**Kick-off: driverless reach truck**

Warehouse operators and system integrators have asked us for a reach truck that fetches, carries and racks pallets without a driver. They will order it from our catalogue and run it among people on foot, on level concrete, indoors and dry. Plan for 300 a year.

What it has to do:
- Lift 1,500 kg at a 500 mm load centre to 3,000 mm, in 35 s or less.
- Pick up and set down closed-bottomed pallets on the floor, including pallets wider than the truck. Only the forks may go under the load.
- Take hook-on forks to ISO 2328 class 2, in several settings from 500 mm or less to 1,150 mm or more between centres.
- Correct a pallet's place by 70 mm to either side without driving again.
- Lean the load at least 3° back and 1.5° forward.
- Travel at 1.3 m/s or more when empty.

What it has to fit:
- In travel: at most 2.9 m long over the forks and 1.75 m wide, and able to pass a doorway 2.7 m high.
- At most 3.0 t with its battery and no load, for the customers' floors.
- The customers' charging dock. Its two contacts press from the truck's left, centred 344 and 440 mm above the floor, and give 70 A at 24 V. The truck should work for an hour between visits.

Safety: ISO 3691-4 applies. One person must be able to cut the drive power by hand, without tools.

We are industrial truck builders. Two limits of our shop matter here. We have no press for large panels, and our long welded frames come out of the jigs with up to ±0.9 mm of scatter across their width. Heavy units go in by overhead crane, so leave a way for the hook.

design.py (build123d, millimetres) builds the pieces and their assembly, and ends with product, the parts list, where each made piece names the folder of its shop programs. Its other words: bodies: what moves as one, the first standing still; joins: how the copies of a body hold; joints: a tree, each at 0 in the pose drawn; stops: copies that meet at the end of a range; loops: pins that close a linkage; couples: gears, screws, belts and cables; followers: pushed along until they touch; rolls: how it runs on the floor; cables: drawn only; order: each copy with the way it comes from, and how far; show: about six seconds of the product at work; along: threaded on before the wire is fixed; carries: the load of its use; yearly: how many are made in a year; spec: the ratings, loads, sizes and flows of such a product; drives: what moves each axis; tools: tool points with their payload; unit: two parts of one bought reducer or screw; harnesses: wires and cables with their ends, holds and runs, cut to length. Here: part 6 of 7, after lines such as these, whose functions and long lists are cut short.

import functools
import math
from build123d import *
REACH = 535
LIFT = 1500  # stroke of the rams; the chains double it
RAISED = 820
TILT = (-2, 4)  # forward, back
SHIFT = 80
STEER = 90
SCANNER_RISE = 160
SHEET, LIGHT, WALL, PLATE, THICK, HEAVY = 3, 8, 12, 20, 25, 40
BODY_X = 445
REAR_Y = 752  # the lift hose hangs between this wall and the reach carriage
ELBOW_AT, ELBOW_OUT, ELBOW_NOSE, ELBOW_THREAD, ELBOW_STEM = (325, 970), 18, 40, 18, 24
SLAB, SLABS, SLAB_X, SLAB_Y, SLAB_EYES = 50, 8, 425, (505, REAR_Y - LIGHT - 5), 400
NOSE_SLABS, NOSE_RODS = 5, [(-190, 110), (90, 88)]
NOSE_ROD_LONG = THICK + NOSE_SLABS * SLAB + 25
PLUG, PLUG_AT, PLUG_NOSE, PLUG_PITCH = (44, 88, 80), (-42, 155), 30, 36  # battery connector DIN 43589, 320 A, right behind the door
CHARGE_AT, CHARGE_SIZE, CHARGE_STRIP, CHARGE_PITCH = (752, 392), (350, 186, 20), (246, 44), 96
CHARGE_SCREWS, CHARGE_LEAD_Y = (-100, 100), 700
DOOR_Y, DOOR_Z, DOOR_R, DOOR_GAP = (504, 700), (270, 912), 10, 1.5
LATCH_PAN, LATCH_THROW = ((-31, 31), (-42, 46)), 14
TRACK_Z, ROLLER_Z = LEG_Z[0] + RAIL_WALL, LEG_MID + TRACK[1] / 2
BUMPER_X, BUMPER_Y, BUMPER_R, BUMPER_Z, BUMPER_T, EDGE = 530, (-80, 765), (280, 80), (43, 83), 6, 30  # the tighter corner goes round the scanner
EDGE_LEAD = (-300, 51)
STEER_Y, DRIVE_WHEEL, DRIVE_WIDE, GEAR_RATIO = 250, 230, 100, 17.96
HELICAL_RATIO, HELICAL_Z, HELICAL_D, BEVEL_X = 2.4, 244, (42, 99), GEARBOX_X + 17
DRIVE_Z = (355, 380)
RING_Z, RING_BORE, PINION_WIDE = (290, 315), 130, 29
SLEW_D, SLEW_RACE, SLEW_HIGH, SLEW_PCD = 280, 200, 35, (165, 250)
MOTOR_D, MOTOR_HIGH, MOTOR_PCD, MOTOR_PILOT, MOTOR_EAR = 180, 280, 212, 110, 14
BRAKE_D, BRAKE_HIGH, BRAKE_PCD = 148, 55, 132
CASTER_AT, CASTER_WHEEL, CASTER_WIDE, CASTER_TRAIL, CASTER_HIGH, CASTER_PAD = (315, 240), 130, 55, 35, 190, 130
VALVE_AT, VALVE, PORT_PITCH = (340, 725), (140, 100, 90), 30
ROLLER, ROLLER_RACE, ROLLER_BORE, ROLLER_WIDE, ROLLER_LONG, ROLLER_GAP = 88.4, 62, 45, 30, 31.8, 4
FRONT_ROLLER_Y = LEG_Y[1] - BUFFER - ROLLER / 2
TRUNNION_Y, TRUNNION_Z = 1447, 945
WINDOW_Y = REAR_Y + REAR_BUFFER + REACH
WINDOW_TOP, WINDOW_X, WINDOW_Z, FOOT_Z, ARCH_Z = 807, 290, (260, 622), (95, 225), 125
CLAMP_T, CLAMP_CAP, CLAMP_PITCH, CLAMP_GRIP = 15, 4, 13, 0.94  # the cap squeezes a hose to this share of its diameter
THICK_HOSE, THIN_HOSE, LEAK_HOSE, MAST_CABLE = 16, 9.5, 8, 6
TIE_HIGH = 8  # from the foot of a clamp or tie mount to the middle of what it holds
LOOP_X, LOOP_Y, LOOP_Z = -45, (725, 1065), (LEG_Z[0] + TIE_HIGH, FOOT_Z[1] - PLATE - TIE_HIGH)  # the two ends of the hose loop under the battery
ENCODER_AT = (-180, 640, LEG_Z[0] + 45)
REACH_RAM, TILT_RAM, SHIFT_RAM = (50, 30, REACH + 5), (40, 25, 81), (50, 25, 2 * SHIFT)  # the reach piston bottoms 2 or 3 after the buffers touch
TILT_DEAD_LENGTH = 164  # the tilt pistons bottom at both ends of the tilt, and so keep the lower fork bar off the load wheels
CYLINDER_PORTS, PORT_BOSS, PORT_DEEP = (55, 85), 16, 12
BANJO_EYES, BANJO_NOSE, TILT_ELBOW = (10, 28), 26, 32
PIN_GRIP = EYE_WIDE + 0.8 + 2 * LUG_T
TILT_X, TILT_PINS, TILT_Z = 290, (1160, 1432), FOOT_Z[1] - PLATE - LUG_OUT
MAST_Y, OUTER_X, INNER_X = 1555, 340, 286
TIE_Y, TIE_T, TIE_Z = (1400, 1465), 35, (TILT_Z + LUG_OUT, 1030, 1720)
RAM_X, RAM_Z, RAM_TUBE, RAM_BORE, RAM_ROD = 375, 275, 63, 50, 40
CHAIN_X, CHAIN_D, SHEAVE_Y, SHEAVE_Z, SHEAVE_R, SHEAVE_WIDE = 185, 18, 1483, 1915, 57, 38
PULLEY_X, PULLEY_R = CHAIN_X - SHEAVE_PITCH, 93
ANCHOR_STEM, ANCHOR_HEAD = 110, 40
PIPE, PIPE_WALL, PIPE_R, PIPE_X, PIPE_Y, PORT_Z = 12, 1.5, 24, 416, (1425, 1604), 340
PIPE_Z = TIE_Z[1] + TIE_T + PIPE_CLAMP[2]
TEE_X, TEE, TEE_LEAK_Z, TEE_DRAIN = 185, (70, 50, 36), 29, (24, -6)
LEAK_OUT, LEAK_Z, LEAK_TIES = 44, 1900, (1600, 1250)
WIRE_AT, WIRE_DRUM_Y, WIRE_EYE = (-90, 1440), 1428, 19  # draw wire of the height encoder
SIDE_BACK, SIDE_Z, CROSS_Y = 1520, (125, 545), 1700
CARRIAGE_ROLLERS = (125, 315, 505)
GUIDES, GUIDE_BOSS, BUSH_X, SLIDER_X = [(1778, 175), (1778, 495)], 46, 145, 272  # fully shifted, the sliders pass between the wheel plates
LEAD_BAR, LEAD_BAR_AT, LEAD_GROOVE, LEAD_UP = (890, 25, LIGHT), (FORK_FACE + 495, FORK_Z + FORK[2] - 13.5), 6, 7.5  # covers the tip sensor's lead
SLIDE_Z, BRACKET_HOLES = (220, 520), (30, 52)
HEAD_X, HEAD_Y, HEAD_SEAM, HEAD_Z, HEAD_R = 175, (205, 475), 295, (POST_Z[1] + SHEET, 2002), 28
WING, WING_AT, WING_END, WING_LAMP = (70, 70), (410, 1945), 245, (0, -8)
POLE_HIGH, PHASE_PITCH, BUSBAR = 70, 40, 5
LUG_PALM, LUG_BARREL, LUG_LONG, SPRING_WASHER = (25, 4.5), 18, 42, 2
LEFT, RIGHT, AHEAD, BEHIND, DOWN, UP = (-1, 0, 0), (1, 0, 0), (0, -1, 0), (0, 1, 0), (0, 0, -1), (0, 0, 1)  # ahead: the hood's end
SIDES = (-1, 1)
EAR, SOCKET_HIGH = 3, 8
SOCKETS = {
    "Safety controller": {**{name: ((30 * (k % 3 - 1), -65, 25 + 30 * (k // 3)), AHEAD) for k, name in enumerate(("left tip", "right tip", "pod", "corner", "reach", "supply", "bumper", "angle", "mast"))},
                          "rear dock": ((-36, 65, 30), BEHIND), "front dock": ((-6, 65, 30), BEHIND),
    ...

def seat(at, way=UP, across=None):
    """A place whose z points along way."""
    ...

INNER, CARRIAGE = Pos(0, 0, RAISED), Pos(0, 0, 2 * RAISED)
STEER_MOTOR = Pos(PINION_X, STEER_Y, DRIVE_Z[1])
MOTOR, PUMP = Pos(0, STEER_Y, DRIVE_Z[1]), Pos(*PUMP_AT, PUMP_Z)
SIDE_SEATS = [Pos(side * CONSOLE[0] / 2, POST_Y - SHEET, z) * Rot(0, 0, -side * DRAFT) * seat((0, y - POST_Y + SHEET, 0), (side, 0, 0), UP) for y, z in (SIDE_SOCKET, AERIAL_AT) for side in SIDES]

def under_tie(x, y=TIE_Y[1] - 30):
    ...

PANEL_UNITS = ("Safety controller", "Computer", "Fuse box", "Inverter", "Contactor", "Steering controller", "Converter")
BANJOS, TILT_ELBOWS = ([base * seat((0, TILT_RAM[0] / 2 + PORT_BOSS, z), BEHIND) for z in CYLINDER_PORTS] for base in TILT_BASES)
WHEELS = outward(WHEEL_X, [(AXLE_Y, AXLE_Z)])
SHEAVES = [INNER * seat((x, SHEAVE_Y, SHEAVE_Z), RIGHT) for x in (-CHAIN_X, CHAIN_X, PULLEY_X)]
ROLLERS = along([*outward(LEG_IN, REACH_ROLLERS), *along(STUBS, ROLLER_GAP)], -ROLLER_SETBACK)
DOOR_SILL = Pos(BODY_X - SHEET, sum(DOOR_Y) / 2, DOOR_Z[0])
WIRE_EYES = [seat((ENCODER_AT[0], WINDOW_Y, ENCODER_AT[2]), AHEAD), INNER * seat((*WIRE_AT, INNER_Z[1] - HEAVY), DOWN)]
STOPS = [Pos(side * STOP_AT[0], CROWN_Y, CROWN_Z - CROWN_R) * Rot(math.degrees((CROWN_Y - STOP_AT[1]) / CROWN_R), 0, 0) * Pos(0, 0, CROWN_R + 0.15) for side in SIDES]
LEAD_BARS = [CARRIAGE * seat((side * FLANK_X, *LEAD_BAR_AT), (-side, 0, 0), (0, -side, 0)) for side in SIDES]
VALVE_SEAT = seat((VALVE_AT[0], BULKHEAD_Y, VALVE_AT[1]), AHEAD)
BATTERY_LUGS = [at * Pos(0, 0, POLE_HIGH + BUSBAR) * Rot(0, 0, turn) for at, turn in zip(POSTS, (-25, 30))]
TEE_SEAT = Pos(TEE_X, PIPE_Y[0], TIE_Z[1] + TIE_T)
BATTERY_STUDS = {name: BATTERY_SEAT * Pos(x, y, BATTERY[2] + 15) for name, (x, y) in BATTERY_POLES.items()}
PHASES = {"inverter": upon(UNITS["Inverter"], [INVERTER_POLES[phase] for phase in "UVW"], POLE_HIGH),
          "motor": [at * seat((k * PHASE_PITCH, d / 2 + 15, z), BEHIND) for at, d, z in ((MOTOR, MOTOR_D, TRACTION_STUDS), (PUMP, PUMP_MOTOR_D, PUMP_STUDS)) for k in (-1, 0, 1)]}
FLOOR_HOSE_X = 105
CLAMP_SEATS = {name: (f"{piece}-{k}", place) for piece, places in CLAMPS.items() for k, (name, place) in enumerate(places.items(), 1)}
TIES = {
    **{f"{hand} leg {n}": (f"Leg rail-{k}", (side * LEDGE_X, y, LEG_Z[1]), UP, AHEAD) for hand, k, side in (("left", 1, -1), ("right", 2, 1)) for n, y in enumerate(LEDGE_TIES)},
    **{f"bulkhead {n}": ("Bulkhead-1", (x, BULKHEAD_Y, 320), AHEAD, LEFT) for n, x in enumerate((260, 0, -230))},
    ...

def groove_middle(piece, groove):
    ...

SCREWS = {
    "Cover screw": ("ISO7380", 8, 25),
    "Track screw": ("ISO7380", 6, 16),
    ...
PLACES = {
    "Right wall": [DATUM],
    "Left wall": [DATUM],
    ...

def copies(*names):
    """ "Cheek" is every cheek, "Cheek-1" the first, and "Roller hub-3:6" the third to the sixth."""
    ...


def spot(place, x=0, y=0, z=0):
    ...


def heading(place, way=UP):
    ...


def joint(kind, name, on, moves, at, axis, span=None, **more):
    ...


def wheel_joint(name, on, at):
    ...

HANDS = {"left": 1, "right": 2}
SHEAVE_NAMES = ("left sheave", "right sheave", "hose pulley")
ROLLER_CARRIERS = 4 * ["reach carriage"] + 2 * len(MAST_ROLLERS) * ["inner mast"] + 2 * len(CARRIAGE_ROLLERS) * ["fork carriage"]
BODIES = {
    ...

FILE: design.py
    "reach carriage": copies("Cheek", "Window plate", "Foot brace", "Thrust pad", "Loop clamp-4", "Mast clamp-1:3", "Long clamp cap-4", "Short clamp cap-1:3", "Clamp screw-7:14",
                             "Trunnion cap", "Cap bolt", "Trunnion bush", "Rating plate", "Roller pin", "Roller pin screw",
                             "Grease nipple", "Plate rivet", "Bollard-3:4", "Wire eye-1", "Roller hub-1:4", "Clevis lug-3:8", "Cylinder pin-2:4", "Pin circlip-2:4", "Reach rod"),
    "outer mast": copies("Outer rail", "Lower tie", "Middle tie", "Upper tie", "Tie gusset", "Left tie gusset", "Mast sill", "Trunnion block", "Trunnion", "Ram seat", "Lift barrel", "Ram strap",
                         "Ram bolt", "Strap screw", "Pipe tee", "Tee screw", "Left oil pipe", "Right oil pipe", "Feed pipe", "Pipe union", "Elbow nut-2", "Union bracket", "Pipe clamp", "Pipe clamp screw",
                         "Bus hub-1", "Inclinometer", "Height encoder", "Mast sensor screw", "Mast clamp-4:5", "Short clamp cap-4:5", "Clamp screw-15:18",
                         "Clevis lug-9:12", "Cylinder pin-5:6", "Pin circlip-5:6", "Chain anchor-1:2", "Anchor nut-1:2", "Anchor nut-5:6", "Anchor nut-9:10"),
    "inner mast": copies("Inner rail", "Inner tie", "Crown plate", "Crown band", "Crown beam", "Sheave hanger", "Roller stub-1:4", "Roller hub-5:8", "Lift rod", "Rod screw",
                         "Short sheave pin", "Long sheave pin", "Sheave circlip", "Sheave washer", "Sheave bearing inner", "Wire eye-2"),
    "fork carriage": copies("Carriage side", "Carriage plate", "Bush lug", "Anchor block", "Hose bracket", "Roller stub-5:10", "Roller hub-9:14", "Bush",
                            "Chain anchor-3:4", "Anchor nut-3:4", "Anchor nut-7:8", "Anchor nut-11:12", "Shift pad", "Clevis lug-13:14", "Cylinder pin-7", "Pin circlip-7", "Shift barrel",
                            "Scanner guide", "Bus hub-2", "Carriage screw", "Mast clamp-6", "Short clamp cap-6", "Clamp screw-19:20"),
    "fork frame": copies("Upper fork bar", "Lower fork bar", "Frame end", "Frame plate", "Frame slider", "Guide bar", "Guide keeper", "Keeper screw", "Clevis lug-15:16", "Cylinder pin-8", "Pin circlip-8",
                         "Shift rod", "Fork", "Fork latch", "Fork tip sensor", "Lead cover", "Lead cover screw", "Flap switch", "Pallet flap", "Frame box", "Frame sensor screw",
                         "Backrest post", "Backrest top", "Backrest rail", "Backrest bar", "Backrest bolt", "Camera plate", "Load camera"),
    "pallet scanner": copies("Scanner slider", "Scanner bracket", "Bracket screw", "Scanner-3", "Scanner screw-3:4"),
    **{name: copies(wheel, f"Sheave bearing outer-{2 * k + 1}:{2 * k + 2}") for k, (name, wheel) in enumerate(zip(SHEAVE_NAMES, copies("Chain sheave", "Hose pulley")))},
    **{f"roller {k + 1}": [ring] for k, ring in enumerate(copies("Roller ring"))},
}
MOUNTS = dict(zip(copies("Tie mount"), (host for host, *_ in TIES.values())))
for members in BODIES.values():
    members += [mount for mount, host in MOUNTS.items() if host in members]
JOINTS = [
    joint("hinge", "steer", "chassis", "drive unit", (0, STEER_Y, RING_Z[1] + SLEW_HIGH / 2), UP, (-STEER, STEER)),
    wheel_joint("drive wheel", "drive unit", (0, STEER_Y, DRIVE_WHEEL / 2)),
    joint("hinge", "bevel shaft", "drive unit", "bevel shaft", (BEVEL_X, STEER_Y, HELICAL_Z - 20), UP),
    joint("hinge", "traction rotor", "chassis", "traction rotor", spot(MOTOR), UP),
    joint("hinge", "steering pinion", "chassis", "steering pinion", spot(STEER_MOTOR), UP),
    # Frame and load are wider than the legs. The safety controller lets the mast in only with the side shift centred and the forks at CLEAR_LIFT or higher,
    # and lets the forks below CLEAR_LIFT only with the mast right out; else it drops the contactor, and the valves shut
    joint("slide", "reach", "chassis", "reach carriage", (0, FRONT_ROLLER_Y, ROLLER_Z), BEHIND, (-REACH, 0)),
    joint("hinge", "tilt", "reach carriage", "outer mast", (0, TRUNNION_Y, TRUNNION_Z), RIGHT, TILT),
    joint("slide", "lift", "outer mast", "inner mast", (0, MAST_Y, TIE_Z[1]), UP, (-RAISED, LIFT - RAISED)),
    joint("slide", "hoist", "inner mast", "fork carriage", spot(CARRIAGE, 0, MAST_Y, CARRIAGE_ROLLERS[1]), UP, (-RAISED, LIFT - RAISED)),
    joint("slide", "side shift", "fork carriage", "fork frame", spot(CARRIAGE, 0, *GUIDES[1]), RIGHT, (-SHIFT, SHIFT)),
    joint("slide", "scanner rise", "fork carriage", "pallet scanner", spot(CARRIAGE, 0, CROSS_Y - 12, SLIDE_Z[0]), UP, (0, SCANNER_RISE)),
    # Sheaves and rollers idle; chains, hoses and rails turn them
    *(wheel_joint(name, "inner mast", spot(at)) for name, at in zip(SHEAVE_NAMES, SHEAVES)),
    *(wheel_joint(f"roller {k + 1}", on, spot(at, z=ROLLER_WIDE / 2)) for k, (on, at) in enumerate(zip(ROLLER_CARRIERS, ROLLERS))),
]
LOOPS = []
for (hand, k), side in zip(HANDS.items(), SIDES):
    BODIES |= {f"{hand} caster": copies(f"Caster fork-{k}"), f"{hand} caster wheel": copies(f"Caster wheel-{k}"),
               f"{hand} load wheel": copies(f"Load wheel hub-{k}", f"Load tyre-{k}", f"Wheel bearing outer-{2 * k - 1}:{2 * k}"),
               f"{hand} tilt barrel": copies(f"Tilt barrel-{k}"), f"{hand} tilt rod": copies(f"Tilt rod-{k}")}
    base, eye = ((side * TILT_X, y, TILT_Z) for y in TILT_PINS)
    out = TILT_PINS[1] - TILT_PINS[0] - TILT_DEAD_LENGTH - TILT_RAM[2]
    JOINTS += [joint("hinge", f"{hand} caster", "chassis", f"{hand} caster", (side * CASTER_AT[0], CASTER_AT[1], CASTER_HIGH - 25), UP),
               wheel_joint(f"{hand} caster wheel", f"{hand} caster", spot(PLACES["Caster wheel"][k - 1])),
               wheel_joint(f"{hand} load wheel", "chassis", spot(WHEELS[k - 1])),
               joint("hinge", f"{hand} tilt barrel", "reach carriage", f"{hand} tilt barrel", base, RIGHT),
               joint("slide", f"{hand} tilt rod", f"{hand} tilt barrel", f"{hand} tilt rod", eye, BEHIND, (-out, TILT_RAM[2] - out))]
    LOOPS += [{"between": [f"{hand} tilt rod", "outer mast"], "at": eye, "axis": RIGHT}]
BODIES["left tilt barrel"] += copies("Tilt banjo")
BODIES["right tilt barrel"] += copies("Tilt elbow")


def joined(how, *pairs):
    """Each pair is "pieces > what they are joined to"; the copies of the one are shared out evenly among those of the other."""
    joins = []
    for pair_text in pairs:
        one, other = (copies(*names.split(", ")) for names in pair_text.split(" > "))
        count = max(len(one), len(other))
        joins += [[one[k * len(one) // count], other[k * len(other) // count], how] for k in range(count)]
    return joins


# Bores that share a pin, bar or axle are bored or reamed in line after welding. Weldments are painted after that, and before anything is screwed or stuck to them.
# Before paint, the seams are dressed and the plates' open cut edges broken 0.2 to 0.5 with a hand grinder; the edges are drawn square
WALLS = "Left wall, Right wall"
JOINS = [
    *joined("weld", "Leg rail > Floor plate", f"{WALLS} > Leg rail", f"Bulkhead > {WALLS}", f"Battery shelf > Bulkhead, Rear wall, {WALLS}", f"Rear wall > {WALLS}",
            f"Front post > {WALLS}", f"Drive plate > Front post, Bulkhead, Caster post, Pump stand, {WALLS}", "Post gusset > Front post-2, Drive plate", "Caster pad > Caster post", "Post shelf > Bulkhead",
            "Encoder stand, Bumper rest > Floor plate", "Leg top > Leg rail", f"Leg top > {WALLS}",
            "Leg side > Leg top", "Leg sole > Leg rail", "Leg sole > Leg side",
            "Wheel guard > Leg rail", "Wheel guard > Leg side", "Wheel plate-1:2 > Wheel guard", "Wheel plate-3:4 > Wheel guard",
            "Wheel web > Wheel guard", "Wheel web > Wheel plate-1:2", "Wheel web > Wheel plate-3:4",
            "Tip foot > Wheel guard", f"Bollard > {WALLS}, Cheek", "Visor, Recess liner > Left wall", f"Bumper lug-1:2 > {WALLS}", f"Bumper lug-3:4 > {WALLS}", "Clevis lug-1:2 > Front post-2",
            "Tip lug-1:2 > Left tip lid", "Tip lug-3:5, Tip stay > Right tip lid", "Tip lug-6:7 > Wheel guard-2", "Pod lug > Pod bracket", "Bumper rail > Bumper shelf",
            "Door stop > Right wall", "Door hook > Battery door",
            "Post > Post foot, Console back, Pendant holder, Head floor", "Head floor > Head front, Head back", "Head front > Head back", "Head wing > Head back",
            "Wing end > Head wing", "Lid bar > Head front", "Lid bar > Head back",
            "Cheek > Window plate", "Cheek > Foot brace", "Foot brace, Thrust pad > Window plate", "Thrust pad > Foot brace", "Clevis lug-3:4 > Thrust pad", "Clevis lug-5:8 > Foot brace",
            "Outer rail > Lower tie", "Outer rail > Middle tie", "Outer rail > Upper tie", "Outer rail > Mast sill", "Left tie gusset, Tie gusset > Outer rail", "Left tie gusset, Tie gusset > Upper tie",
            "Trunnion block > Outer rail", "Trunnion block > Middle tie", "Trunnion > Trunnion block", "Union bracket > Trunnion block-2", "Ram seat > Outer rail", "Clevis lug-9:12 > Lower tie",
            "Inner rail > Inner tie", "Inner rail, Crown band, Sheave hanger > Crown plate", "Crown beam > Crown plate, Crown band, Sheave hanger", "Roller stub-1:4 > Inner rail",
            "Carriage side, Bush lug, Hose bracket, Shift pad > Carriage plate", "Clevis lug-13:14 > Shift pad", "Anchor block > Carriage side", "Roller stub-5:10 > Carriage side",
            "Upper fork bar > Frame end, Frame plate, Frame slider", "Lower fork bar > Frame end, Frame plate, Frame slider", "Clevis lug-15:16 > Frame slider-2",
            "Backrest post, Backrest bar > Backrest top", "Backrest post, Backrest bar > Backrest rail", "Camera plate > Backrest bar-6:7"),
    *joined("press", "Wheel bearing outer > Load wheel hub", "Sheave bearing outer > Chain sheave, Hose pulley", "Roller hub-5:14 > Roller stub", "Slewing dowel > Slewing outer ring",
            "Gearbox input > Traction rotor", "Bush > Bush lug", "Hood peg > Hood block", "Post nut > Post", "Plate rivet > Cheek", "Battery plug > Battery"),
    *joined("press", "Console insert > Console"),  # knurled, and set with heat
    *joined("snap", "Filler breather, Tank filter, Suction strainer > Oil tank"),
    *joined("clamp", "Pin circlip > Cylinder pin, Steering shaft", "Sheave circlip > Short sheave pin, Long sheave pin"),
    *joined("glue", "Hood pad, Hood block > Hood", "Deck rib > Deck", "Touch screen, Button row > Console"),
    *joined("glue", "Load tyre > Load wheel hub"),  # the tread's supplier casts it onto the hub
    *joined("glue", "Safety edge > Bumper rail"),  # its foot clips into a carrier strip on the rail
    *joined("glue", "Charge strip > Charge plate"),  # potted in by the plate's maker
    # Cutting rings under union nuts
    *joined("crimp", "Left oil pipe, Right oil pipe > Lift barrel", "Left oil pipe, Right oil pipe, Feed pipe > Pipe tee", "Feed pipe > Pipe union"),
    *([mount, host, "glue"] for mount, host in MOUNTS.items()),
    *joined("rests", "Pendant > Pendant holder"),
]


# ---------------------------------------------------------------- order of assembly

def put(names, way=None, travel=60):
    """One step: copies that come the same way."""
    return [{"put": [names] if names[0] == "@" else copies(*names.split(", ")), **({"from": way, "travel": travel} if way else {})}]


def led(names, *path):
    return [{**put(names)[0], "path": path}]


def driven(names, travel=30, way=UP):
    """Screws, pins and the like, each along its own axis; those that lie alike go in one step."""
    steps = {}
    for copy in copies(*names.split(", ")):
        piece, number = copy.split("-")
        steps.setdefault((piece, *heading(PLACES[piece][int(number) - 1], way)), []).append(copy)
    return [{"put": alike, "from": axis, "travel": SCREWS[piece][2] + 2 if piece in SCREWS else travel} for (piece, *axis), alike in steps.items()]


def singly(names, travel=30):
    return [step for copy in copies(*names.split(", ")) for step in driven(copy, travel)]


def stuck_on(names, *path):
    """The tie mounts of these pieces: each lifts off its face, and leaves by the path."""
    return [{"put": [mount], "path": [[5 * part for part in normal], *path]} for mount, (host, _, normal, _) in zip(MOUNTS, TIES.values()) if host in copies(*names.split(", "))]


def group(name, *steps):
    return [{"group": name, "steps": sum(steps, [])}]


def pinned(numbers):
    return driven(f"Cylinder pin-{numbers}", PIN_GRIP + 8, DOWN) + driven(f"Pin circlip-{numbers}", 10)


def load_wheel(k, out):
    inner, outer = 2 * k - 1, 2 * k
    return [*group(f"load wheel {k}", put(f"Load wheel hub-{k}"), put(f"Load tyre-{k}", RIGHT, 90), put(f"Wheel bearing outer-{inner}, Wheel bearing inner-{inner}", (-out, 0, 0)),
                   put(f"Wheel spacer-{k}", (out, 0, 0), 70), put(f"Wheel bearing outer-{outer}, Wheel bearing inner-{outer}", (out, 0, 0))),
            *put(f"@load wheel {k}", BEHIND, 220)]


def sheave(k):
    first, second = 2 * k + 1, 2 * k + 2
    return [*group(SHEAVE_NAMES[k], put(BODIES[SHEAVE_NAMES[k]][0]), put(f"Sheave bearing outer-{first}, Sheave bearing inner-{first}", LEFT),
                   put(f"Sheave washer-{3 * k + 2}", RIGHT), put(f"Sheave bearing outer-{second}, Sheave bearing inner-{second}", RIGHT)),
            *put(f"@{SHEAVE_NAMES[k]}", DOWN, 150)]


def piped_ram(hand, out):
    """A ram slides onto its seat from the side, and its pipe into the tee."""
    k = HANDS[hand]
    return [*group(f"{hand} ram", put(f"Lift barrel-{k}, Lift rod-{k}"), put(f"{hand.title()} oil pipe", UP, 15)), *put(f"@{hand} ram", out, 100)]


CHASSIS_STEPS = [
    put("Floor plate"), put("Leg rail, Encoder stand", UP), put("Left wall, Right wall", UP), driven("Recess liner", 60, BEHIND), put("Bulkhead", UP, 900), put("Battery shelf", BEHIND, 500), put("Rear wall", BEHIND, 200),
    put("Front post", BEHIND), put("Clevis lug-1:2", BEHIND), put("Drive plate", UP, 760), put("Caster post, Post gusset", DOWN), put("Caster pad", DOWN), put("Pump stand", UP), put("Post shelf", UP),
    put("Leg top", UP), put("Leg side", DOWN), put("Leg sole", DOWN),
    put("Wheel guard", BEHIND), put("Wheel web", BEHIND, 200), put("Wheel plate", BEHIND, 200), put("Tip foot, Tip lug-6:7", UP), put("Door stop", RIGHT), driven("Bollard-1:2"), driven("Visor", 60, AHEAD),
    put("Bumper lug, Bumper rest", DOWN), driven("Buffer, Rear buffer", 15), stuck_on("Floor plate, Post shelf, Left wall"), stuck_on("Bulkhead", (0, 0, -130), (0, 600, 0)),
    *(stuck_on(f"Leg rail-{k}", (-60 * side, 0, 0), (0, 600, 0)) for k, side in enumerate(SIDES, 1)),
    *(led(f"Leg track-{k}", (-40 * side, 0, 0), (0, 1400, 0)) + led(f"Track screw-{2 * k - 1}:{2 * k}", (0, 0, 18), (-60 * side, 0, 0), (0, 1400, 0)) for k, side in enumerate(SIDES, 1)),
]
WHEEL_STEPS = [
    load_wheel(1, -1), load_wheel(2, 1), put("Wheel washer", BEHIND, 150), driven("Wheel axle", 175, DOWN), driven("Axle washer, Axle nut", 40), driven("Hub cap", 20, DOWN), driven("Hub cap screw"),
    *(put(f"Caster plate-{k}, Caster fork-{k}, Caster wheel-{k}", DOWN, 150) for k in HANDS.values()), driven("Caster screw"),
    group("slewing bearing", put("Slewing outer ring, Slewing inner ring"), driven("Slewing dowel")),  # the outer ring lies flat on the press table
    group("drive unit", put("Gearbox case, Gearbox output, Gearbox shaft"), put("Ring gear", UP), put("@slewing bearing", UP), driven("Ring screw"),
          put("Drive wheel", LEFT, 160), driven("Wheel bolt")),
    led("@drive unit", (0, 0, -60), (0, -10, 0), (0, 0, -260)), driven("Slewing screw"),
]

POWER_STEPS = [
    put("Reach barrel, Reach rod", BEHIND, 100), pinned(1),
    driven("Loop clamp-1:3, Wall clamp, Wall grommet", 40),
    led("Draw wire encoder-1", (0, -10, 0), (110, 0, 0), (0, 300, 0)), led("Reach sensor screw", (0, -12, 0), (0, 0, 45), (0, 300, 0)),
    group("tank", put("Oil tank"), put("Filler breather, Tank filter, Suction strainer", UP, 275)), put("@tank", UP, 720), put("Tank band", UP, 200), put("Tank strap", UP, 100), singly("Tank screw"),
    put("Valve block", UP, 420), driven("Valve screw"),
    driven("Wall elbow, Elbow nut-1, Dock sensor"), led("Panel nut-5", (100, 0, 0), (0, 900, 0)), led("Panel nut-6", (100, 0, 0), (0, 0, 900)),
    put("Charge plate, Charge strip", LEFT), driven("Charge screw"),
    group("panel", put("Panel"), stuck_on("Panel"), driven(", ".join(PANEL_UNITS)), driven("Unit screw, Fuse post, Plus bar, Minus bar, Main fuse, Bar nut-1:8, Shield pillar, Standoff-1:4, Output board-1, Board screw-1:4")),
    put("@panel", AHEAD, 500), driven("Panel screw"), led("Pressure sensor", (0, 0, 15), (0, -450, 0)),
    group("traction motor", put("Traction motor, Traction rotor"), put("Key-2", RIGHT, 10), put("Gearbox input", DOWN), put("Brake, Brake disc", UP, 80), driven("Brake screw, Motor encoder, Encoder screw")),
    put("@traction motor", UP, 140),
    led("Motor screw-1", (0, 0, 37), (40, 0, 0), (0, -400, 0)), led("Motor screw-2", (0, 0, 37), (-40, 0, 0), (0, -400, 0)), driven("Motor screw-3:4"),
    group("steering motor", put("Steering motor, Steering shaft"), put("Key-1", RIGHT, 10), put("Steering pinion", DOWN), put("Pin circlip-9", DOWN, 10), stuck_on("Steering motor")),
    put("@steering motor", UP, 110), driven("Steering screw"), put("Pump motor, Gear pump", UP, 120),
    led("Pump screw-1", (0, 0, 27), (60, 0, 0), (0, -350, 0)), led("Pump screw-3", (0, 0, 27), (-60, 0, 0), (0, -350, 0)), driven("Pump screw-2, Pump screw-4"),
    led("Suction elbow", (0, 14, 0), (0, 0, -62.5), (0, -400, 0)), put("Tie rod", UP),
    *(led(f"Counterweight slab-{k + 1}", (0, 0, 700 - k * SLAB), (0, 20, 0), (0, 0, 200)) for k in range(SLABS)),
    put("Battery", UP, 550), singly("Tie rod nut, Battery plug", 40), driven("Battery lug, Spring washer, Bar nut-9:10"), singly("Lug nut", 17),
    put("Bar shield", AHEAD), driven("Shield screw"), put("Nose rod", UP), *(put(f"Nose slab-{k + 1}", UP, NOSE_ROD_LONG - k * SLAB) for k in range(NOSE_SLABS)), driven("Nose rod nut"),
]
MAST_STEPS = [
    group("reach carriage", put("Window plate"), put("Cheek-1", LEFT), put("Cheek-2", RIGHT), put("Foot brace", UP), put("Thrust pad", AHEAD), put("Clevis lug-3:4", AHEAD), put("Clevis lug-5:8", DOWN),
          driven("Bollard-3:4, Rating plate, Plate rivet, Wire eye-1, Loop clamp-4, Mast clamp-1:3"), stuck_on("Window plate")),
    *(put(f"Roller hub-{k}, Roller ring-{k}", RIGHT if k < 3 else LEFT) for k in range(1, 5)),
    put("@reach carriage", UP, 200), driven("Roller pin", 70, DOWN), driven("Roller pin screw"), pinned(2),
    *(put(f"Tilt barrel-{k}, Tilt rod-{k}", BEHIND, 400) for k in HANDS.values()), pinned("3:4"), driven("Tilt banjo, Tilt elbow", 15),
    group("outer mast", put("Middle tie"), put("Outer rail", BEHIND), put("Lower tie, Upper tie, Trunnion block", AHEAD, 100), put("Left tie gusset, Tie gusset, Union bracket", AHEAD, 100), put("Mast sill", BEHIND),
          driven("Trunnion"), driven("Ram seat", 30, RIGHT), put("Clevis lug-9:12", DOWN), stuck_on("Outer rail", (0, -200, 0)),
          put("Pipe tee, Pipe clamp-1:2", UP), piped_ram("left", LEFT), piped_ram("right", RIGHT), driven("Ram strap", 80, AHEAD),
          driven("Ram bolt, Strap screw, Tee screw, Pipe clamp-3:4, Pipe clamp screw"),
          driven("Bus hub-1, Inclinometer, Height encoder, Mast sensor screw, Mast clamp-4:5"),
          driven("Anchor nut-1:2, Chain anchor-1:2, Anchor nut-5:6", 90), driven("Anchor nut-9:10", 90), driven("Trunnion bush", 48)),
    put("@outer mast", UP, 60), singly("Trunnion cap", 60), led("Cap bolt", (0, 0, 200), (0, -100, 0)), driven("Grease nipple"), pinned("5:6"),
    led("Pipe union", (0, 0, ELBOW_STEM + 2), (0, -60, 0)), driven("Elbow nut-2"), led("Feed pipe", (0, 0, 100), (0, -150, 0)),
    group("fork carriage", put("Carriage plate"), put("Carriage side-1", LEFT), put("Carriage side-2", RIGHT), put("Anchor block, Hose bracket", AHEAD, 100), put("Shift pad", BEHIND),
          put("Clevis lug-13:14, Bush lug", BEHIND),
          driven("Roller stub-5:10, Bush", 45), *(put(f"Roller hub-{k}, Roller ring-{k}", LEFT if k < 12 else RIGHT) for k in range(9, 15)),
          driven("Anchor nut-3:4, Chain anchor-3:4, Anchor nut-7:8", 90), driven("Anchor nut-11:12", 90),
          put("Scanner guide, Scanner slider", AHEAD), driven("Bus hub-2, Carriage screw, Mast clamp-6"), stuck_on("Carriage plate")),
    group("inner mast", put("Crown plate"), put("Crown beam", DOWN), put("Inner rail, Crown band, Sheave hanger", DOWN), put("Inner tie", AHEAD), driven("Roller stub-1:4"),
          *(put(f"Roller hub-{k}, Roller ring-{k}", LEFT if k < 7 else RIGHT) for k in range(5, 9)), *map(sheave, range(len(SHEAVES))),
          put("Sheave washer-1, Sheave washer-3:4, Sheave washer-6:7, Sheave washer-9", DOWN, 130), put("Short sheave pin", RIGHT, 85), put("Long sheave pin", LEFT, 145),
          driven("Sheave circlip", 6), driven("Wire eye-2"), put("@fork carriage", DOWN, 1300)),
    put("@inner mast", UP, 1100), driven("Rod screw"),
    group("pallet scanner", put("Scanner bracket"), put("Scanner-3", DOWN), driven("Scanner screw-3:4")), put("@pallet scanner", DOWN), driven("Bracket screw"),
    put("Shift barrel, Shift rod", BEHIND, 100), pinned(7),
    group("fork frame", put("Frame plate"), put("Upper fork bar", UP), put("Lower fork bar", DOWN), put("Frame end, Frame slider", AHEAD), put("Clevis lug-15:16", LEFT), stuck_on("Frame plate")),
    put("@fork frame", BEHIND, 120), put("Guide bar", RIGHT, 820), driven("Guide keeper, Keeper screw"),
    led("Cylinder pin-8", (0, 0, PIN_GRIP + 8), (10, 0, 0), (0, -80, 0), (300, 0, 0)), driven("Pin circlip-8", 10), put("Fork-1", LEFT, 180), put("Fork-2", RIGHT, 180), put("Fork latch", UP, 80),
    driven("Fork tip sensor, Frame box"), put("Flap switch-1, Pallet flap-1", RIGHT), put("Flap switch-2, Pallet flap-2", LEFT),
    group("backrest", put("Backrest rail"), put("Backrest bar", UP), put("Backrest top", UP), put("Backrest post, Camera plate", AHEAD, 80), driven("Load camera")),
    put("@backrest", UP, 480), driven("Backrest bolt"), stuck_on("Fork, Flap switch, Backrest rail"), singly("Frame sensor screw"), singly("Lead cover, Lead cover screw"),
    # The clamps are closed once the hoses lie in their grooves
    led("Long clamp cap-1:3", (0, 0, 15), (0, 430, 0)), led("Clamp screw-1:6", (0, 0, SCREWS["Clamp screw"][2] + 2), (0, 430, 0)),
    singly("Long clamp cap-4, Short clamp cap, Clamp screw-7:20, Wall clamp screw", 15),
]
COVER_STEPS = [
    group("post", put("Post foot"), put("Post", UP), *(led(nut, (0, -4, 0), (25 * SIDES[k % 2], 0, 0), (0, 90, 0)) for k, nut in enumerate(copies("Post nut"))),
          put("Console back", AHEAD), put("Pendant holder", LEFT), put("Head floor", UP), put("Head front", UP), put("Head back", UP, 120),
          driven("Head wing"), put("Wing end-1", LEFT), put("Wing end-2", RIGHT), put("Lid bar", UP), stuck_on("Post", (46, 0, 0), (0, 150, 0)),
          driven("Line projector, Status lamp, Sounder, Turn lamp, Post grommet"), led("Panel nut-9:11", (0, 12, 0), (0, 0, 90)),
          *(led(f"Panel nut-{11 + k}", (-160 * side, 0, 0), (0, 0, 90)) + led(f"Panel nut-{13 + k}", (0, 30, 0), (-140 * side, 0, 0), (0, 0, 90)) for k, side in enumerate(SIDES, 1)),
          driven("Standoff-5:8, Output board-2, Board screw-5:8")),
    put("@post", UP), driven("Post screw"),
    group("console", put("Console"), driven("Console insert, Console pillar", 70), driven("Touch screen, Button row", 70, DOWN),
          put("Pendant socket, Socket cap", heading(SIDE_SEATS[0]), 14), driven("Key switch, Aerial, Panel nut-1:4", 14)),
    put("@console", AHEAD), driven("Console screw"), group("lid", put("Head lid"), driven("Navigation camera, Panel nut-16")), put("@lid", UP),
    driven("Lid screw, Post cover, Post cover screw"), led("Pendant, Pendant boot, Pendant keys, Pendant stop", (0, 0, 115), (-120, 0, 0)),
    put("Left tip box, Right tip box", UP), driven("Tip grommet, Tip screw"),
    *(group(f"{hand} lid", put(f"{hand.title()} tip lid"), put(lugs, DOWN), driven(f"Overhead sensor-{k}, Panel nut-{6 + k}")) + put(f"@{hand} lid", UP, 150)
      for (hand, k), lugs in zip(HANDS.items(), ("Tip lug-1:2", "Tip lug-3:5, Tip stay"))), driven("Tip lug screw"),
    group("pod", put("Pod bracket"), put("Pod lug", DOWN, 20)), put("@pod", RIGHT), driven("Pod screw"), put("Scanner-2", RIGHT, 120), driven("Scanner screw-1:2"),
    driven("Liner grommet", 130), driven("Scanner-1", 100, AHEAD), driven("Visor screw"), put("Pod skirt", RIGHT, 150), driven("Skirt screw"), put("Access cover", AHEAD), driven("Cover screw"),
    group("door", put("Battery door"), put("Door hook", LEFT)), [led("@door", (1, 0, 14), (60, 0, 0))[0] | {"turn": {"at": spot(DOOR_SILL, z=DOOR_GAP), "axis": BEHIND, "angle": 4}}],
    led("Door latch", (0, 0, -LATCH_THROW), (40, 0, 0)), driven("Latch screw"),
    group("bumper", put("Bumper shelf"), put("Bumper rail", UP), put("Safety edge", UP)), put("@bumper", AHEAD, 800), driven("Bumper screw"),
    group("deck", put("Deck"), put("Deck rib", DOWN, 100), led("Deck sleeve", (0, -22, 0), (0, 0, -30)),
          *(put(f"Stop button-{k}, Stop mushroom-{k}", heading(STOPS[0])) for k in HANDS.values()), driven("Stop nut")),
    led("@deck", (0, 0, 40), (0, 4, 0), (0, 0, 80), (0, 150, 0)), driven("Deck screw"),
    group("hood", put("Hood"), put("Hood pad, Hood block", BEHIND, 70), driven("Hood sleeve, Hood peg")), put("@hood", AHEAD, 400), driven("Hood screw"),
]


# ---------------------------------------------------------------- lift chains and draw wires

def over_wheel(x, radius):
    """Up the back of a sheave or pulley, over it and down its front."""
    turns = [math.radians(a) for a in range(0, 181, 45)]
    return [["inner mast", spot(INNER, x, SHEAVE_Y - radius * math.cos(a), SHEAVE_Z + radius * math.sin(a)), (0, round(math.sin(a), 4), round(math.cos(a), 4))] for a in turns]


def line(d, finish, *through):
    return {"d": d, "finish": finish, "through": through}


LINES = [
    *(line(CHAIN_D, "blackened steel", ["outer mast", spot(PLACES["Chain anchor"][k], z=ANCHOR_HEAD), UP], *over_wheel(side * CHAIN_X, SHEAVE_R),
           ["fork carriage", spot(PLACES["Chain anchor"][k + 2], z=ANCHOR_HEAD), DOWN]) for k, side in enumerate(SIDES)),
    line(1, "stainless steel", ["chassis", ENCODER_AT, BEHIND], ["reach carriage", spot(WIRE_EYES[0], z=WIRE_EYE), BEHIND]),
    line(1, "stainless steel", ["outer mast", spot(under_tie(*WIRE_AT)), UP], ["inner mast", spot(WIRE_EYES[1], z=WIRE_EYE), UP]),
]

# Cutting list: the free lengths of each harness, in the order of its runs
CUT_LENGTHS = {
    "Battery plus": [395], "Battery minus": [465], "Traction U": [235], "Traction V": [235], "Traction W": [235], "Pump U": [225], "Pump V": [225], "Pump W": [225],
    "Charge plate plus": [680], "Charge plate minus": [680], "Plate pilot": [530], "Battery bus": [355],
    "Steering supply": [58], "Control supply": [450], "Converter supply": [155], "Computer supply": [100], "Safety supply": [115],
    "Safety bus": [165], "Traction bus": [215], "Pump bus": [165], "Steering bus": [475], "Valve bus": [255, 375], "Brake and speed": [405, 110, 370, 170],
    "Traction off": [490], "Safe angle": [280], "Motor encoder": [265], "Steering motor": [150], "Steering encoder": [220], "Valve coils": [290], "Left stop": [195],
    "Right stop and contactor": [305, 200, 345, 365, 310, 360, 330, 290, 275], "Front guards": [610, 240, 845, 235], "Left leg": [340, 191, 191, 186, 366, 690],
    "Rear dock": [410, 323, 320], "Front dock": [360, 323, 295], "Right leg": [540, 191, 191, 186, 366, 315, 261, 231, 595, 425, 575], "Reach encoder": [885],
    "Post": [405, 311, 311, 270, 345, 500, 190, 275, 465, 330, 530, 325], "Lamps": [31, 115, 185, 145, 305, 305, 265, 265], "Button row": [135], "Left aerial": [120],
    "Right aerial": [120], "Pendant": [475], "Mast": [385, 685, 210, 545, 460, 300, 241, 415], "Height encoder": [235], "Inclinometer": [440],
    "Carriage": [260, 692, 2058, 460], "Pallet scanner": [675], "Shift sensor": [245], "Frame": [420, 320, 196, 500], "Frame link": [300, 236, 236, 300], "Load camera": [455, 560],
    "Left fork": [300, 293, 293, 62, 180, 260, 385, 115, 370, 380], "Right fork": [300, 293, 293, 62, 180, 260, 385, 115, 390, 360],
    "Suction hose": [400], "Pressure hose": [735], "Return hose": [340], "Wall hose": [500], "Lift hose": [370, 1315],
    "Left leak hose": [305, 352, 310, 185, 155], "Right leak hose": [305, 352, 270], "Leak return hose": [835, 1400],
    "Reach out hose": [750], "Tilt out hose": [745, 281, 130, 545, 360], "Tilt out bridge": [302, 302], "Shift out hose": [745, 281, 220, 545, 435, 340, 241, 485, 692, 2064, 550],
    "Reach in hose": [690], "Tilt in hose": [735, 281, 175, 545, 380], "Tilt in bridge": [292, 292], "Shift in hose": [730, 281, 260, 545, 435, 320, 241, 475, 692, 2064, 535],
}


# ---------------------------------------------------------------- wiring and hoses; under the covers

# Supply rails, all from the 24 V battery:
#   power, 300 A (traction 150, pump 120 at rated lift, steering 30): battery plug, 325 A fuse and 400 A contactor, by bars to both inverters and to the fuse box
#   steering, 30 A fuse, to the steering controller
#   valves, 4 A fuse, to the valve board and its eight coils
#   control, from the battery's outlet that the key turns on, ahead of the contactor: 15 A fuse and 300 W converter, of which 212 are drawn,
#     to the computer (screen, head board and lamps, navigation camera)
#     and to the safety controller (brake, scanners, bumper, stop buttons, pendant, encoders, and the sensors on legs, mast and forks)
# The three stop buttons, the bumper and the three scanners reach the safety controller on two channels of their own cores.
# It stops the truck in two ways, by the contactor and by the inverters' torque-off inputs, and it alone feeds the brake.
# It reads speed, steering angle, reach, height and lift pressure itself: it picks the scanners' fields, holds the truck to 0.3 m/s
# with the mast out, and stops the pump at 110% of the rated load.
# The charging plate is dead until its pilot closes and the computer asks for it; a closed pilot bars travel.
# The battery plug lies behind the door in the right flank: pulled, it isolates the power rail, and its socket takes a charger's plug.

POWER = [("+24V", "brown"), ("GND", "blue")]
PAIR = [("CANH", "white"), ("CANL", "green")]
BUS = [*POWER, *PAIR]
CAN_PINS = {"+24V": 2, "GND": 3, "CANH": 4, "CANL": 5}  # M12 to CiA 303-1; the screen goes to the shell
SENSOR_PINS = {"brown": 1, "white": 2, "blue": 3, "black": 4}  # M12 to IEC 60947-5-2
EIGHT_PINS = {"white": 1, "brown": 2, "green": 3, "yellow": 4, "grey": 5, "pink": 6, "blue": 7, "red": 8}  # M12 to IEC 61076-2-101
THREADED = {"fitted_in_place": True}  # a field-wired plug, put on once the lead is through
BODY_DONE, LEGS_DONE, MAST_DONE = copies("Lug nut")[-1], "Visor screw-1", "Frame sensor screw-14"


def port(copy, name, by="M12 5"):
    piece, number = copy.split("-")
    place, (at, way) = PLACES[piece][int(number) - 1], SOCKETS[piece][name]
    return end(copy, spot(place * seat(at, way), z=SOCKET_HIGH), heading(place, way), by, keyed=f"coloured sleeve and socket ring, {name}")


def end(copy, at, out, by="lead", **more):
    return {"on": copy, "by": by, "at": at, "out": out, **more}


def tail(copy, z=-10, x=0, y=0, by="lead"):
    """The lead that leaves the back of a unit."""
    piece, number = copy.split("-")
    place = PLACES[piece][int(number) - 1]
    return end(copy, spot(place, x, y, z), heading(place, DOWN), by)


def ring(copy, place, out, **more):
    return end(copy, spot(place), out, "ring M8", row=heading(place), **more)


def cable(kind, start, finish, cores, amps=0.2):
    return {"kind": kind, "from": start, "to": finish, "cores": cores, "amps": amps, **({"d": MAST_CABLE} if kind == HYBRID else {})}


def pins(plug, cores):
    """The pin of each core, as the socket's standard has it."""
    nets, colours = zip(*cores)
    if "board" in plug:
        return [list(CAN_PINS).index(net) + 1 for net in nets]
    if plug["by"] == "M12 5" and "CANH" in nets:
        return [CAN_PINS[net] for net in nets]
    if plug["by"].startswith("M12"):
        return [(EIGHT_PINS if plug["by"] == "M12 8" else SENSOR_PINS)[colour] for colour in colours]
    return range(1, len(cores) + 1)


def pinned_out(lead, ends):
    """Puts a cable's cores on their pins. The first two carry its current, and are the thick ones of the mast's cable."""
    if "cores" not in lead:
        return lead
    cores, amps, thick = lead.pop("cores"), lead.pop("amps"), " 0.34 mm2" * (lead["kind"] == HYBRID)
    rows = zip(cores, pins(ends[lead["from"]], cores), pins(ends[lead["to"]], cores))
    return {**lead, "cores": [[net, str(a), str(b), colour + thick * (k < 2), amps if k < 2 or amps > 5 else 0.05] for k, ((net, colour), a, b) in enumerate(rows)]}


def signals(name, count=2, colours=("black", "white", "brown", "blue")):
    return [(f"{name} {k}", colour) for k, colour in enumerate(colours[:count], 1)]


def scanner_cores(name):
    """Supply and bus, two stop outputs, and two inputs that pick the field."""
    return BUS + signals(f"{name} stop", 2, ("grey", "pink")) + signals(f"{name} field", 2, ("yellow", "red"))


def sensor(start, finish):
    return cable("4x0.14 cable", start, finish, POWER + signals(start))


def mount(tie):
    return f"Tie mount-{list(TIES).index(tie) + 1}"


def hold(name, bore):
    """A cable tie, or one groove of a hose clamp."""
    if name in TIES:
        return {"tie": mount(name), "at": spot(seat(*TIES[name][1:]), z=TIE_HIGH), "along": TIES[name][3]}
    copy, place = CLAMP_SEATS[name]
    x, z = groove_middle(copy.split("-")[0], bore)
    return {"by": copy, "at": spot(place, x, 0, z), "along": heading(place, BEHIND)}


def harness(name, after, ends, runs, own_holds=(), cover=None, bore=1, **leads):
    """A run lists its ends, holds and guide points in turn; the free lengths between them come from the cutting list."""
    lengths, holds, laid = iter(CUT_LENGTHS.get(name, ())), dict(own_holds), []
    for run in runs:
        via = []
        for station in run:
            via += [station, next(lengths, 0)] if isinstance(station, str) and station is not run[-1] else [station]
            if station in (*TIES, *CLAMP_SEATS):
                holds[station] = hold(station, bore)
        laid.append({"via": via, "cover": cover} if cover else via)
    if "cables" in leads:
        leads["cables"] = [pinned_out(lead, ends) for lead in leads["cables"]]
    return {"name": name, "after": after, "ends": ends, "holds": holds, "runs": laid, **leads}


def link(name, one, other, way, kind, cores, amps=0.2, after=BODY_DONE):
    return harness(name, after, {"a": one, "b": other}, [["a", *way, "b"]], cables=[cable(kind, "a", "b", cores, amps)])


def heavy(name, one, other, way, size, amps):
    return harness(name, BODY_DONE, {"a": one, "b": other}, [["a", *way, "b"]], wires=[[name, "a.1", "b.1", size, amps]])


def hose(name, d, one, way, other, bore=0, after=MAST_DONE, own_holds=()):
    """Each end is a copy, its port and the way out of it."""
    return harness(name, after, {"a": end(*one, "fitting"), "b": end(*other, "fitting")}, [["a", *way, "b"]], own_holds, bore=bore, cables=[{"kind": "black hydraulic hose", "d": d, "from": "a", "to": "b"}])


def leak_hose(hand, k, side):
    """Tied down the outer rail behind a ram, and the left one on along its pipe, to the tee."""
    on_pipe = {f"pipe {x}": {"tie": "Left oil pipe-1", "at": (x, PIPE_Y[0], PIPE_Z + (PIPE + LEAK_HOSE) / 2), "along": RIGHT} for x in (-180, 0) if side < 0}
    return hose(f"{hand.title()} leak hose", LEAK_HOSE, (f"Lift barrel-{k}", (side * RAM_X, MAST_Y - LEAK_OUT, LEAK_Z), DOWN), [*ties(f"{hand} leak", 2), (side * 350, 1482, 1160), (side * 290, 1440, 1118), *on_pipe],
                ("Pipe tee-1", spot(TEE_SEAT, side * TEE[0] / 2, 0, TEE_LEAK_Z), (side, 0, 0)), own_holds=on_pipe)


def tilt_bridge(stroke, k):
    """From the left cylinder to the right one, under the reach cylinder; a tie under the window plate keeps it from sagging."""
    tie = {"tie": mount("arch"), "at": (0, WINDOW_Y + PLATE / 2 + SIDES[k] * PLATE / 4, ARCH_Z - TIE_HIGH), "along": RIGHT}
    return hose(f"Tilt {stroke} bridge", THIN_HOSE, (f"Tilt banjo-{k + 1}", spot(BANJOS[k], BANJO_NOSE, 0, BANJO_EYES[1]), RIGHT), ["middle"],
                (f"Tilt elbow-{k + 1}", spot(TILT_ELBOWS[k], -BANJO_NOSE, 0, TILT_ELBOW), LEFT), own_holds={"middle": tie})


def under_battery(bore):
    x = LOOP_X - bore * CLAMP_PITCH
    return ["loop foot", (x, LOOP_Y[0] - 60, sum(LOOP_Z) / 2), (x, LOOP_Y[0], LOOP_Z[1]), "loop head"]


def over_mast(bore, d):
    return ["middle tie", "upper tie", *(at for _, at, _ in over_wheel(PULLEY_X + bore * THIN_HOSE, PULLEY_R - 5 + d / 2)), "hose bracket"]


def to_loop(bore):
    """From the valve block down to the floor, back along it, and round into the loop."""
    x = FLOOR_HOSE_X + bore * CLAMP_PITCH
    middle = (FLOOR_HOSE_X + LOOP_X) / 2
    return [(176, 452 + 11 * bore, 600), (x + 62, 425, DRIVE_Z[0]), (x + 12, 392, 190), "floor front", "floor rear", (middle, LOOP_Y[0] + 10 + x - middle, LOOP_Z[0]), *under_battery(bore)]


def round_window(bore):
    return [(0, WINDOW_Y + PLATE / 2, LOOP_Z[1] + bore * THIN_HOSE), *ties("window", 3)]


def valve_side(column, row):
    """Three sections' ports stand side by side, and over them the coils' socket."""
    return "Valve block-1", spot(VALVE_SEAT, -VALVE[0] / 2, -row * PORT_PITCH, VALVE[2] / 2 + (1 - column) * PORT_PITCH), LEFT


def battery_lead(k):
    """Its ends at the plug and at its lug."""
    return (end("Battery plug-1", spot(PLACES["Battery plug"][0], 0, SIDES[k] * PLUG_PITCH / 2, PLUG[2]), UP),
            end(f"Fuse post-{k + 1}", spot(BATTERY_LUGS[k], 0, LUG_LONG, LUG_BARREL / 2), heading(BATTERY_LUGS[k], BEHIND), "ring M8", drawn=f"Battery lug-{k + 1}", mm2=95))


def cylinder_port(copy, k):
    piece, number = copy.split("-")
    place, bore = PLACES[piece][int(number) - 1], (REACH_RAM if piece == "Reach barrel" else TILT_RAM)[0]
    return copy, spot(place, 0, bore / 2 + PORT_BOSS, CYLINDER_PORTS[k]), heading(place, BEHIND)


def in_groove(k, y):
    return spot(LEAD_BARS[k - 1], -SIDES[k - 1] * y, LEAD_UP, 2.3)


def ties(name, count):
    return [f"{name} {n}" for n in range(count)]


def safety(name, by="M12 5"):
    return port("Safety controller-1", name, by) | THREADED


def screen_socket(x, y, by):
    return tail("Touch screen-1", -20, x, y, by)


CAN, MOVING_CAN, LEAD = "4x0.25 screened cable", "4x0.34 screened robot cable", "2x0.5 cable"
EIGHT, HYBRID = "8x0.14 screened cable", "8x0.14 screened robot cable"
MAST_CORES, PENDANT_CORES = scanner_cores("pallet scanner"), BUS + signals("pendant stop", 4, ("grey", "pink", "yellow", "red"))
LAMPS = {"front": "Line projector-1", "status": "Status lamp-1", "sounder": "Sounder-1", "left blue": "Line projector-2", "left green": "Turn lamp-1",
         "right blue": "Line projector-3", "right green": "Turn lamp-2"}
HARNESSES = [
    heavy("Battery plus", *battery_lead(0), [(345, 570, 990), (390, 480, 1085)], "95 mm2 silicone red", 300),
    heavy("Battery minus", *battery_lead(1), [(318, 600, 1010), (240, 555, 1045), (210, 470, 1045)], "95 mm2 silicone black", 300),
    *(heavy(f"Traction {phase}", ring("Inverter-1", PHASES["inverter"][k], DOWN), ring("Traction motor-1", PHASES["motor"][k], UP), [], "50 mm2 silicone orange", 155) for k, phase in enumerate("UVW")),
    *(heavy(f"Pump {phase}", ring("Inverter-2", PHASES["inverter"][k + 3], DOWN), ring("Pump motor-1", PHASES["motor"][k + 3], DOWN), [(192 + PHASE_PITCH * k, 325, 728)], "50 mm2 silicone orange", 155)
      for k, phase in enumerate("UVW")),
    *(heavy(f"Charge plate {pole}", end("Charge plate-1", (-BODY_X, CHARGE_LEAD_Y + 15 * side, CHARGE_AT[1]), RIGHT), ring("Battery-1", BATTERY_STUDS[pole], LEFT),
            [(-395, CHARGE_LEAD_Y + 17 * side, 470), (-345, CHARGE_LEAD_Y + 20 * side, 900)], f"25 mm2 silicone {colour}", 70) for pole, colour, side in (("plus", "red", -1), ("minus", "black", 1))),
    link("Plate pilot", end("Charge plate-1", (-BODY_X, CHARGE_LEAD_Y, CHARGE_AT[1] + 20), RIGHT), port("Battery-1", "plate pilot"), [(-412, CHARGE_LEAD_Y, 480), (-395, 660, 820)], "2x0.25 cable", signals("plate pilot")),
    link("Battery bus", port("Battery-1", "bus"), port("Computer-1", "battery"), [(-230, 495, 1052), (-240, 345, 1030)], "2x0.25 screened cable", PAIR, 0.05),
    link("Steering supply", port("Fuse box-1", "steering", "M12 power 4"), port("Steering controller-1", "supply", "M12 power 4"), [], "4x2.5 cable", [*POWER, ("+24V", "white"), ("GND", "black")], 13),
    link("Control supply", port("Battery-1", "control", "M12 power 4"), port("Fuse box-1", "control", "M12 power 4"), [(-218, 500, 1048), (-200, 390, 1040), (-115, 315, 955)], "2x2.5 cable", POWER, 10),
    link("Converter supply", port("Fuse box-1", "converter", "M12 power 4"), port("Converter-1", "in", "M12 power 4"), [(-140, 425, 768)], "2x2.5 cable", POWER, 10),
    link("Computer supply", port("Converter-1", "computer", "M12 power 4"), port("Computer-1", "supply", "M12 power 4"), [], "2x1.5 cable", POWER, 4.3),
    link("Safety supply", port("Converter-1", "safety", "M12 power 4"), safety("supply", "M12 power 4"), [], "2x1.5 cable", POWER, 4.5),
    link("Safety bus", safety("bus"), port("Computer-1", "safety"), [(-282, 278, 900)], CAN, BUS),
    link("Traction bus", port("Computer-1", "bus"), port("Inverter-1", "in"), [(-80, 300, 885)], CAN, BUS),
    link("Pump bus", port("Inverter-1", "out"), port("Inverter-2", "in"), [(122, 310, 885)], CAN, BUS),
    link("Steering bus", port("Inverter-2", "out"), port("Steering controller-1", "in"), [(205, 315, 850), (20, 330, 800), (-45, 385, 783), (-34, 430, 776)], CAN, BUS),
    harness("Valve bus", BODY_DONE, {"bus": port("Steering controller-1", "out"), "fuse": port("Fuse box-1", "valves"), "board": {"board": "Output board-1", "ref": "J1"}},
            [["bus", (-15, 410, 485), (25, 365, 515), (50, 405, 548), "board"], ["board", (35, 385, 562), (-45, 402, 640), (-66, 402, 750), "fuse"]],
            cables=[cable("2x0.25 screened cable", "bus", "board", PAIR, 0.05), cable(LEAD, "fuse", "board", POWER, 2)]),
    harness("Brake and speed", BODY_DONE, {"output": safety("brake"), "brake": end("Brake-1", spot(MOTOR, -BRAKE_D / 2, 0, MOTOR_HIGH + 35), LEFT),
                                           "input": safety("speed"), "encoder": end("Motor encoder-1", spot(MOTOR, -28, 0, MOTOR_HIGH + BRAKE_HIGH + 15), LEFT)},
            [["output", (-355, 250, 850), (-280, 245, 705), "motor cap", "brake"], ["input", (-365, 268, 815), (-275, 258, 700), "motor cap"], ["motor cap", (-90, STEER_Y, 720), "encoder"]],
            cables=[cable(LEAD, "output", "brake", signals("brake"), 1.7), cable(CAN, "input", "encoder", POWER + signals("speed"))]),
    link("Traction off", safety("traction off"), port("Inverter-1", "torque off"), [(-300, 255, 905), (-130, 250, 875), (0, 300, 865)], "4x0.25 cable", signals("traction off", 4)),
    link("Safe angle", safety("angle"), port("Steering motor-1", "angle"), [(-325, 305, 690)], CAN, POWER + signals("safe angle")),
    link("Motor encoder", port("Inverter-1", "encoder"), end("Motor encoder-1", spot(MOTOR, 28, 0, MOTOR_HIGH + BRAKE_HIGH + 15), RIGHT), [(65, 290, 860), (80, 252, 775)], CAN, POWER + signals("track")),
    link("Steering motor", port("Steering controller-1", "motor", "M17 3") | {"amps": 26, "mm2": 4}, end("Steering motor-1", spot(STEER_MOTOR, 0, 60, 110), BEHIND, "M17 3", amps=26, mm2=4),
         [(-150, 425, 478)], "3x4 cable", signals("phase", 3), 19),
    link("Steering encoder", port("Steering controller-1", "encoder"), end("Steering motor-1", spot(STEER_MOTOR, 0, 60, 50), BEHIND, "M12 5"), [(-110, 425, 445)], CAN, POWER + signals("angle")),
    harness("Valve coils", BODY_DONE, {"board": {"board": "Output board-1", "ref": "J2"}, "block": end(*valve_side(1, -1), "M17 17")},
            [["board", (122, 415, 600), (130, 435, 710), "block"]], cover="braid",
            wires=[wire for k in range(1, 9) for wire in (["VLOAD", f"board.{k}", f"block.{k}", "AWG22 red", 0.5], [f"OUT{k}", f"board.{k + 8}", f"block.{k + 8}", "AWG22 white", 0.5])]),
    link("Left stop", tail("Stop button-1", -30, by="M12 5"), safety("left stop"), [(-372, 350, 1025), (-400, 295, 985)], "4x0.25 cable", signals("left stop", 4)),
    harness("Right stop and contactor", BODY_DONE, {"button": tail("Stop button-2", -30, by="M12 5"), "input": safety("right stop"), "coil": port("Contactor-1", "coil"), "output": safety("coil"),
                                                    "gauge": port("Pressure sensor-1", "bus"), "pressure": safety("pressure"), "pump": port("Inverter-2", "torque off"), "pump off": safety("pump off")},
            [["button", (300, 345, 1015), *ties("shelf", 2), (-310, 270, 1015), "input"], ["coil", (300, 300, 930), (190, 322, 1035), "shelf 0"], ["shelf 1", (-285, 275, 1010), "output"],
             ["gauge", (280, 345, 920), (200, 335, 1030), "shelf 0"], ["shelf 1", (-285, 265, 975), "pressure"], ["pump", (190, 305, 930), (165, 320, 1030), "shelf 0"], ["shelf 1", (-262, 282, 1010), "pump off"]],
            cables=[cable("4x0.14 cable", "button", "input", signals("right stop", 4)), cable("4x0.25 cable", "coil", "output", signals("coil", 4), 0.6),
                    sensor("gauge", "pressure"), cable("4x0.14 cable", "pump", "pump off", signals("pump off", 4))]),
    harness("Front guards", "Bumper screw-1", {"scanner": port("Scanner-1", "bus", "M12 8"), "edge": end("Safety edge-1", (EDGE_LEAD[0], BUMPER_Y[0], EDGE_LEAD[1]), BEHIND),
                                               "corner": safety("corner", "M12 8"), "bumper": safety("bumper")},
            [["scanner", (-330, 120, 230), (-325, 140, 380), "wall", "corner"], ["edge", (EDGE_LEAD[0], 20, EDGE_LEAD[1]), (-298, 70, 120), (-305, 140, 380), "wall"], ["wall", "bumper"]],
            cables=[cable(EIGHT, "scanner", "corner", scanner_cores("corner scanner")), cable("4x0.14 cable", "edge", "bumper", signals("edge", 4))]),
    link("Left leg", tail("Overhead sensor-1"), safety("left tip"), [(-452, 1625, 292), (-447, 1595, 283), (-430, 1490, 235), *ties("left leg", 5), (-421, 385, 240), (-385, 410, 340)],
         "4x0.14 cable", POWER + signals("overhead"), after=LEGS_DONE),
    *(link(f"{name.title()} dock", tail(f"Dock sensor-{k}", -16), safety(f"{name} dock"), [*way, *ties(f"{name} dock", 2), (30 * k - 425, 500, 1075)], "3x0.14 cable", POWER + signals("dock", 1))
      for k, name, way in ((1, "rear", [(-414, 810, 268), (-418, REAR_Y - 4, 287)]), (2, "front", [(-412, 690, 290), (-420, 676, 400)]))),
    harness("Right leg", LEGS_DONE, {"overhead": tail("Overhead sensor-2"), "scanner": port("Scanner-2", "bus", "M12 8"), "tip": safety("right tip"), "pod": safety("pod", "M12 8")},
            [["overhead", (475, 1600, 320), (467, 1555, 283), (435, 1470, 235), *ties("right leg", 5), (421, 385, 240), (375, 400, 305), *ties("bulkhead", 3), (-335, 455, 370), "tip"],
             ["scanner", (566, 1625, 198), (566, 1545, 168), (535, 1490, 205), (495, 1470, 230), (445, 1445, 228), "right leg 0"], ["bulkhead 2", (-315, 462, 375), "pod"]],
            cables=[sensor("overhead", "tip"), cable(EIGHT, "scanner", "pod", scanner_cores("pod scanner"))]),
    link("Reach encoder", port("Draw wire encoder-1", "bus"), safety("reach"), [(-182, 430, 140), (-190, 385, 220), (-270, 400, 295), (-345, 415, 390)], CAN, BUS),
    harness("Post", "Post screw-1", {**{name: port("Computer-1", name, by) for name, by in (("display", "M12 8"), ("head", "M12 5"), ("camera", "M12 8"))},
                                     "screen": screen_socket(0, -95, "M12 8"), "board": {"board": "Output board-2", "ref": "J1"}, "lens": tail("Navigation camera-1"),
                                     "battery": port("Battery-1", "key"), "key": tail("Key switch-1", -12, by="JST XH 2"),
                                     "pendant": tail("Pendant socket-1", -12, by="M12 8"), "stop input": safety("pendant", "M12 8")},
            [["head", (-130, 295, 950), (-50, 345, 985), (-42, 372, 1075), *ties("post", 3), (-45, 385, 1900), (-44, 355, 1965), "board"],
             ["display", (-110, 315, 975), (-40, 365, 1010), (-30, 376, 1075), "post 0"], ["camera", (-140, 280, 925), (-35, 350, 960), (-44, 386, 1075), "post 0"],
             ["post 0", (-20, 375, 1250), "screen"], ["post 2", (-10, 360, 1900), "lens"],
             ["battery", (-190, 500, 1035), (-160, 420, 1025), (-60, 385, 1030), (-34, 390, 1085), "post 0"], ["post 0", (-15, 372, 1258), (22, 328, 1286), (115, 304, 1262), "key"],
             ["stop input", (-250, 262, 950), (-75, 320, 985), (-52, 380, 1075), "post 0"], ["post 0", (5, 378, 1262), (-8, 330, 1292), (-75, 304, 1266), "pendant"]],
            cables=[cable(EIGHT, "stop input", "pendant", PENDANT_CORES), cable("4x0.34 screened cable", "head", "board", BUS, 1.2), cable("2x0.25 cable", "battery", "key", signals("key")),
                    *({"kind": "Cat6", "d": 5, "from": a, "to": b, "amps": amps} for a, b, amps in (("display", "screen", 0.9), ("camera", "lens", 0.35)))]),
    harness("Lamps", "Board screw-5", {"board": {"board": "Output board-2", "ref": "J2"}, **{name: tail(copy, by="JST XH 2") | {"keyed": "length of its branch"} for name, copy in LAMPS.items()}},
            [["board", "fork"], *(["fork", name] for name in ("front", "status", "sounder")),
             *(["fork", (side * 90, 390, 1965), (side * HEAD_X, WING_AT[0] + y, WING_AT[1]), f"{hand} {colour}"] for hand, side in zip(HANDS, SIDES) for colour, y in (("blue", 8), ("green", 0)))],
            own_holds={"fork": {"at": (26, 322, 1950), "along": UP}}, cover="sleeve",
            wires=[wire for k, name in enumerate(LAMPS, 1) for wire in (["VLOAD", f"board.{k}", f"{name}.1", "AWG24 red", 0.25], [f"OUT{k}", f"board.{k + 8}", f"{name}.2", "AWG24 black", 0.25])]),
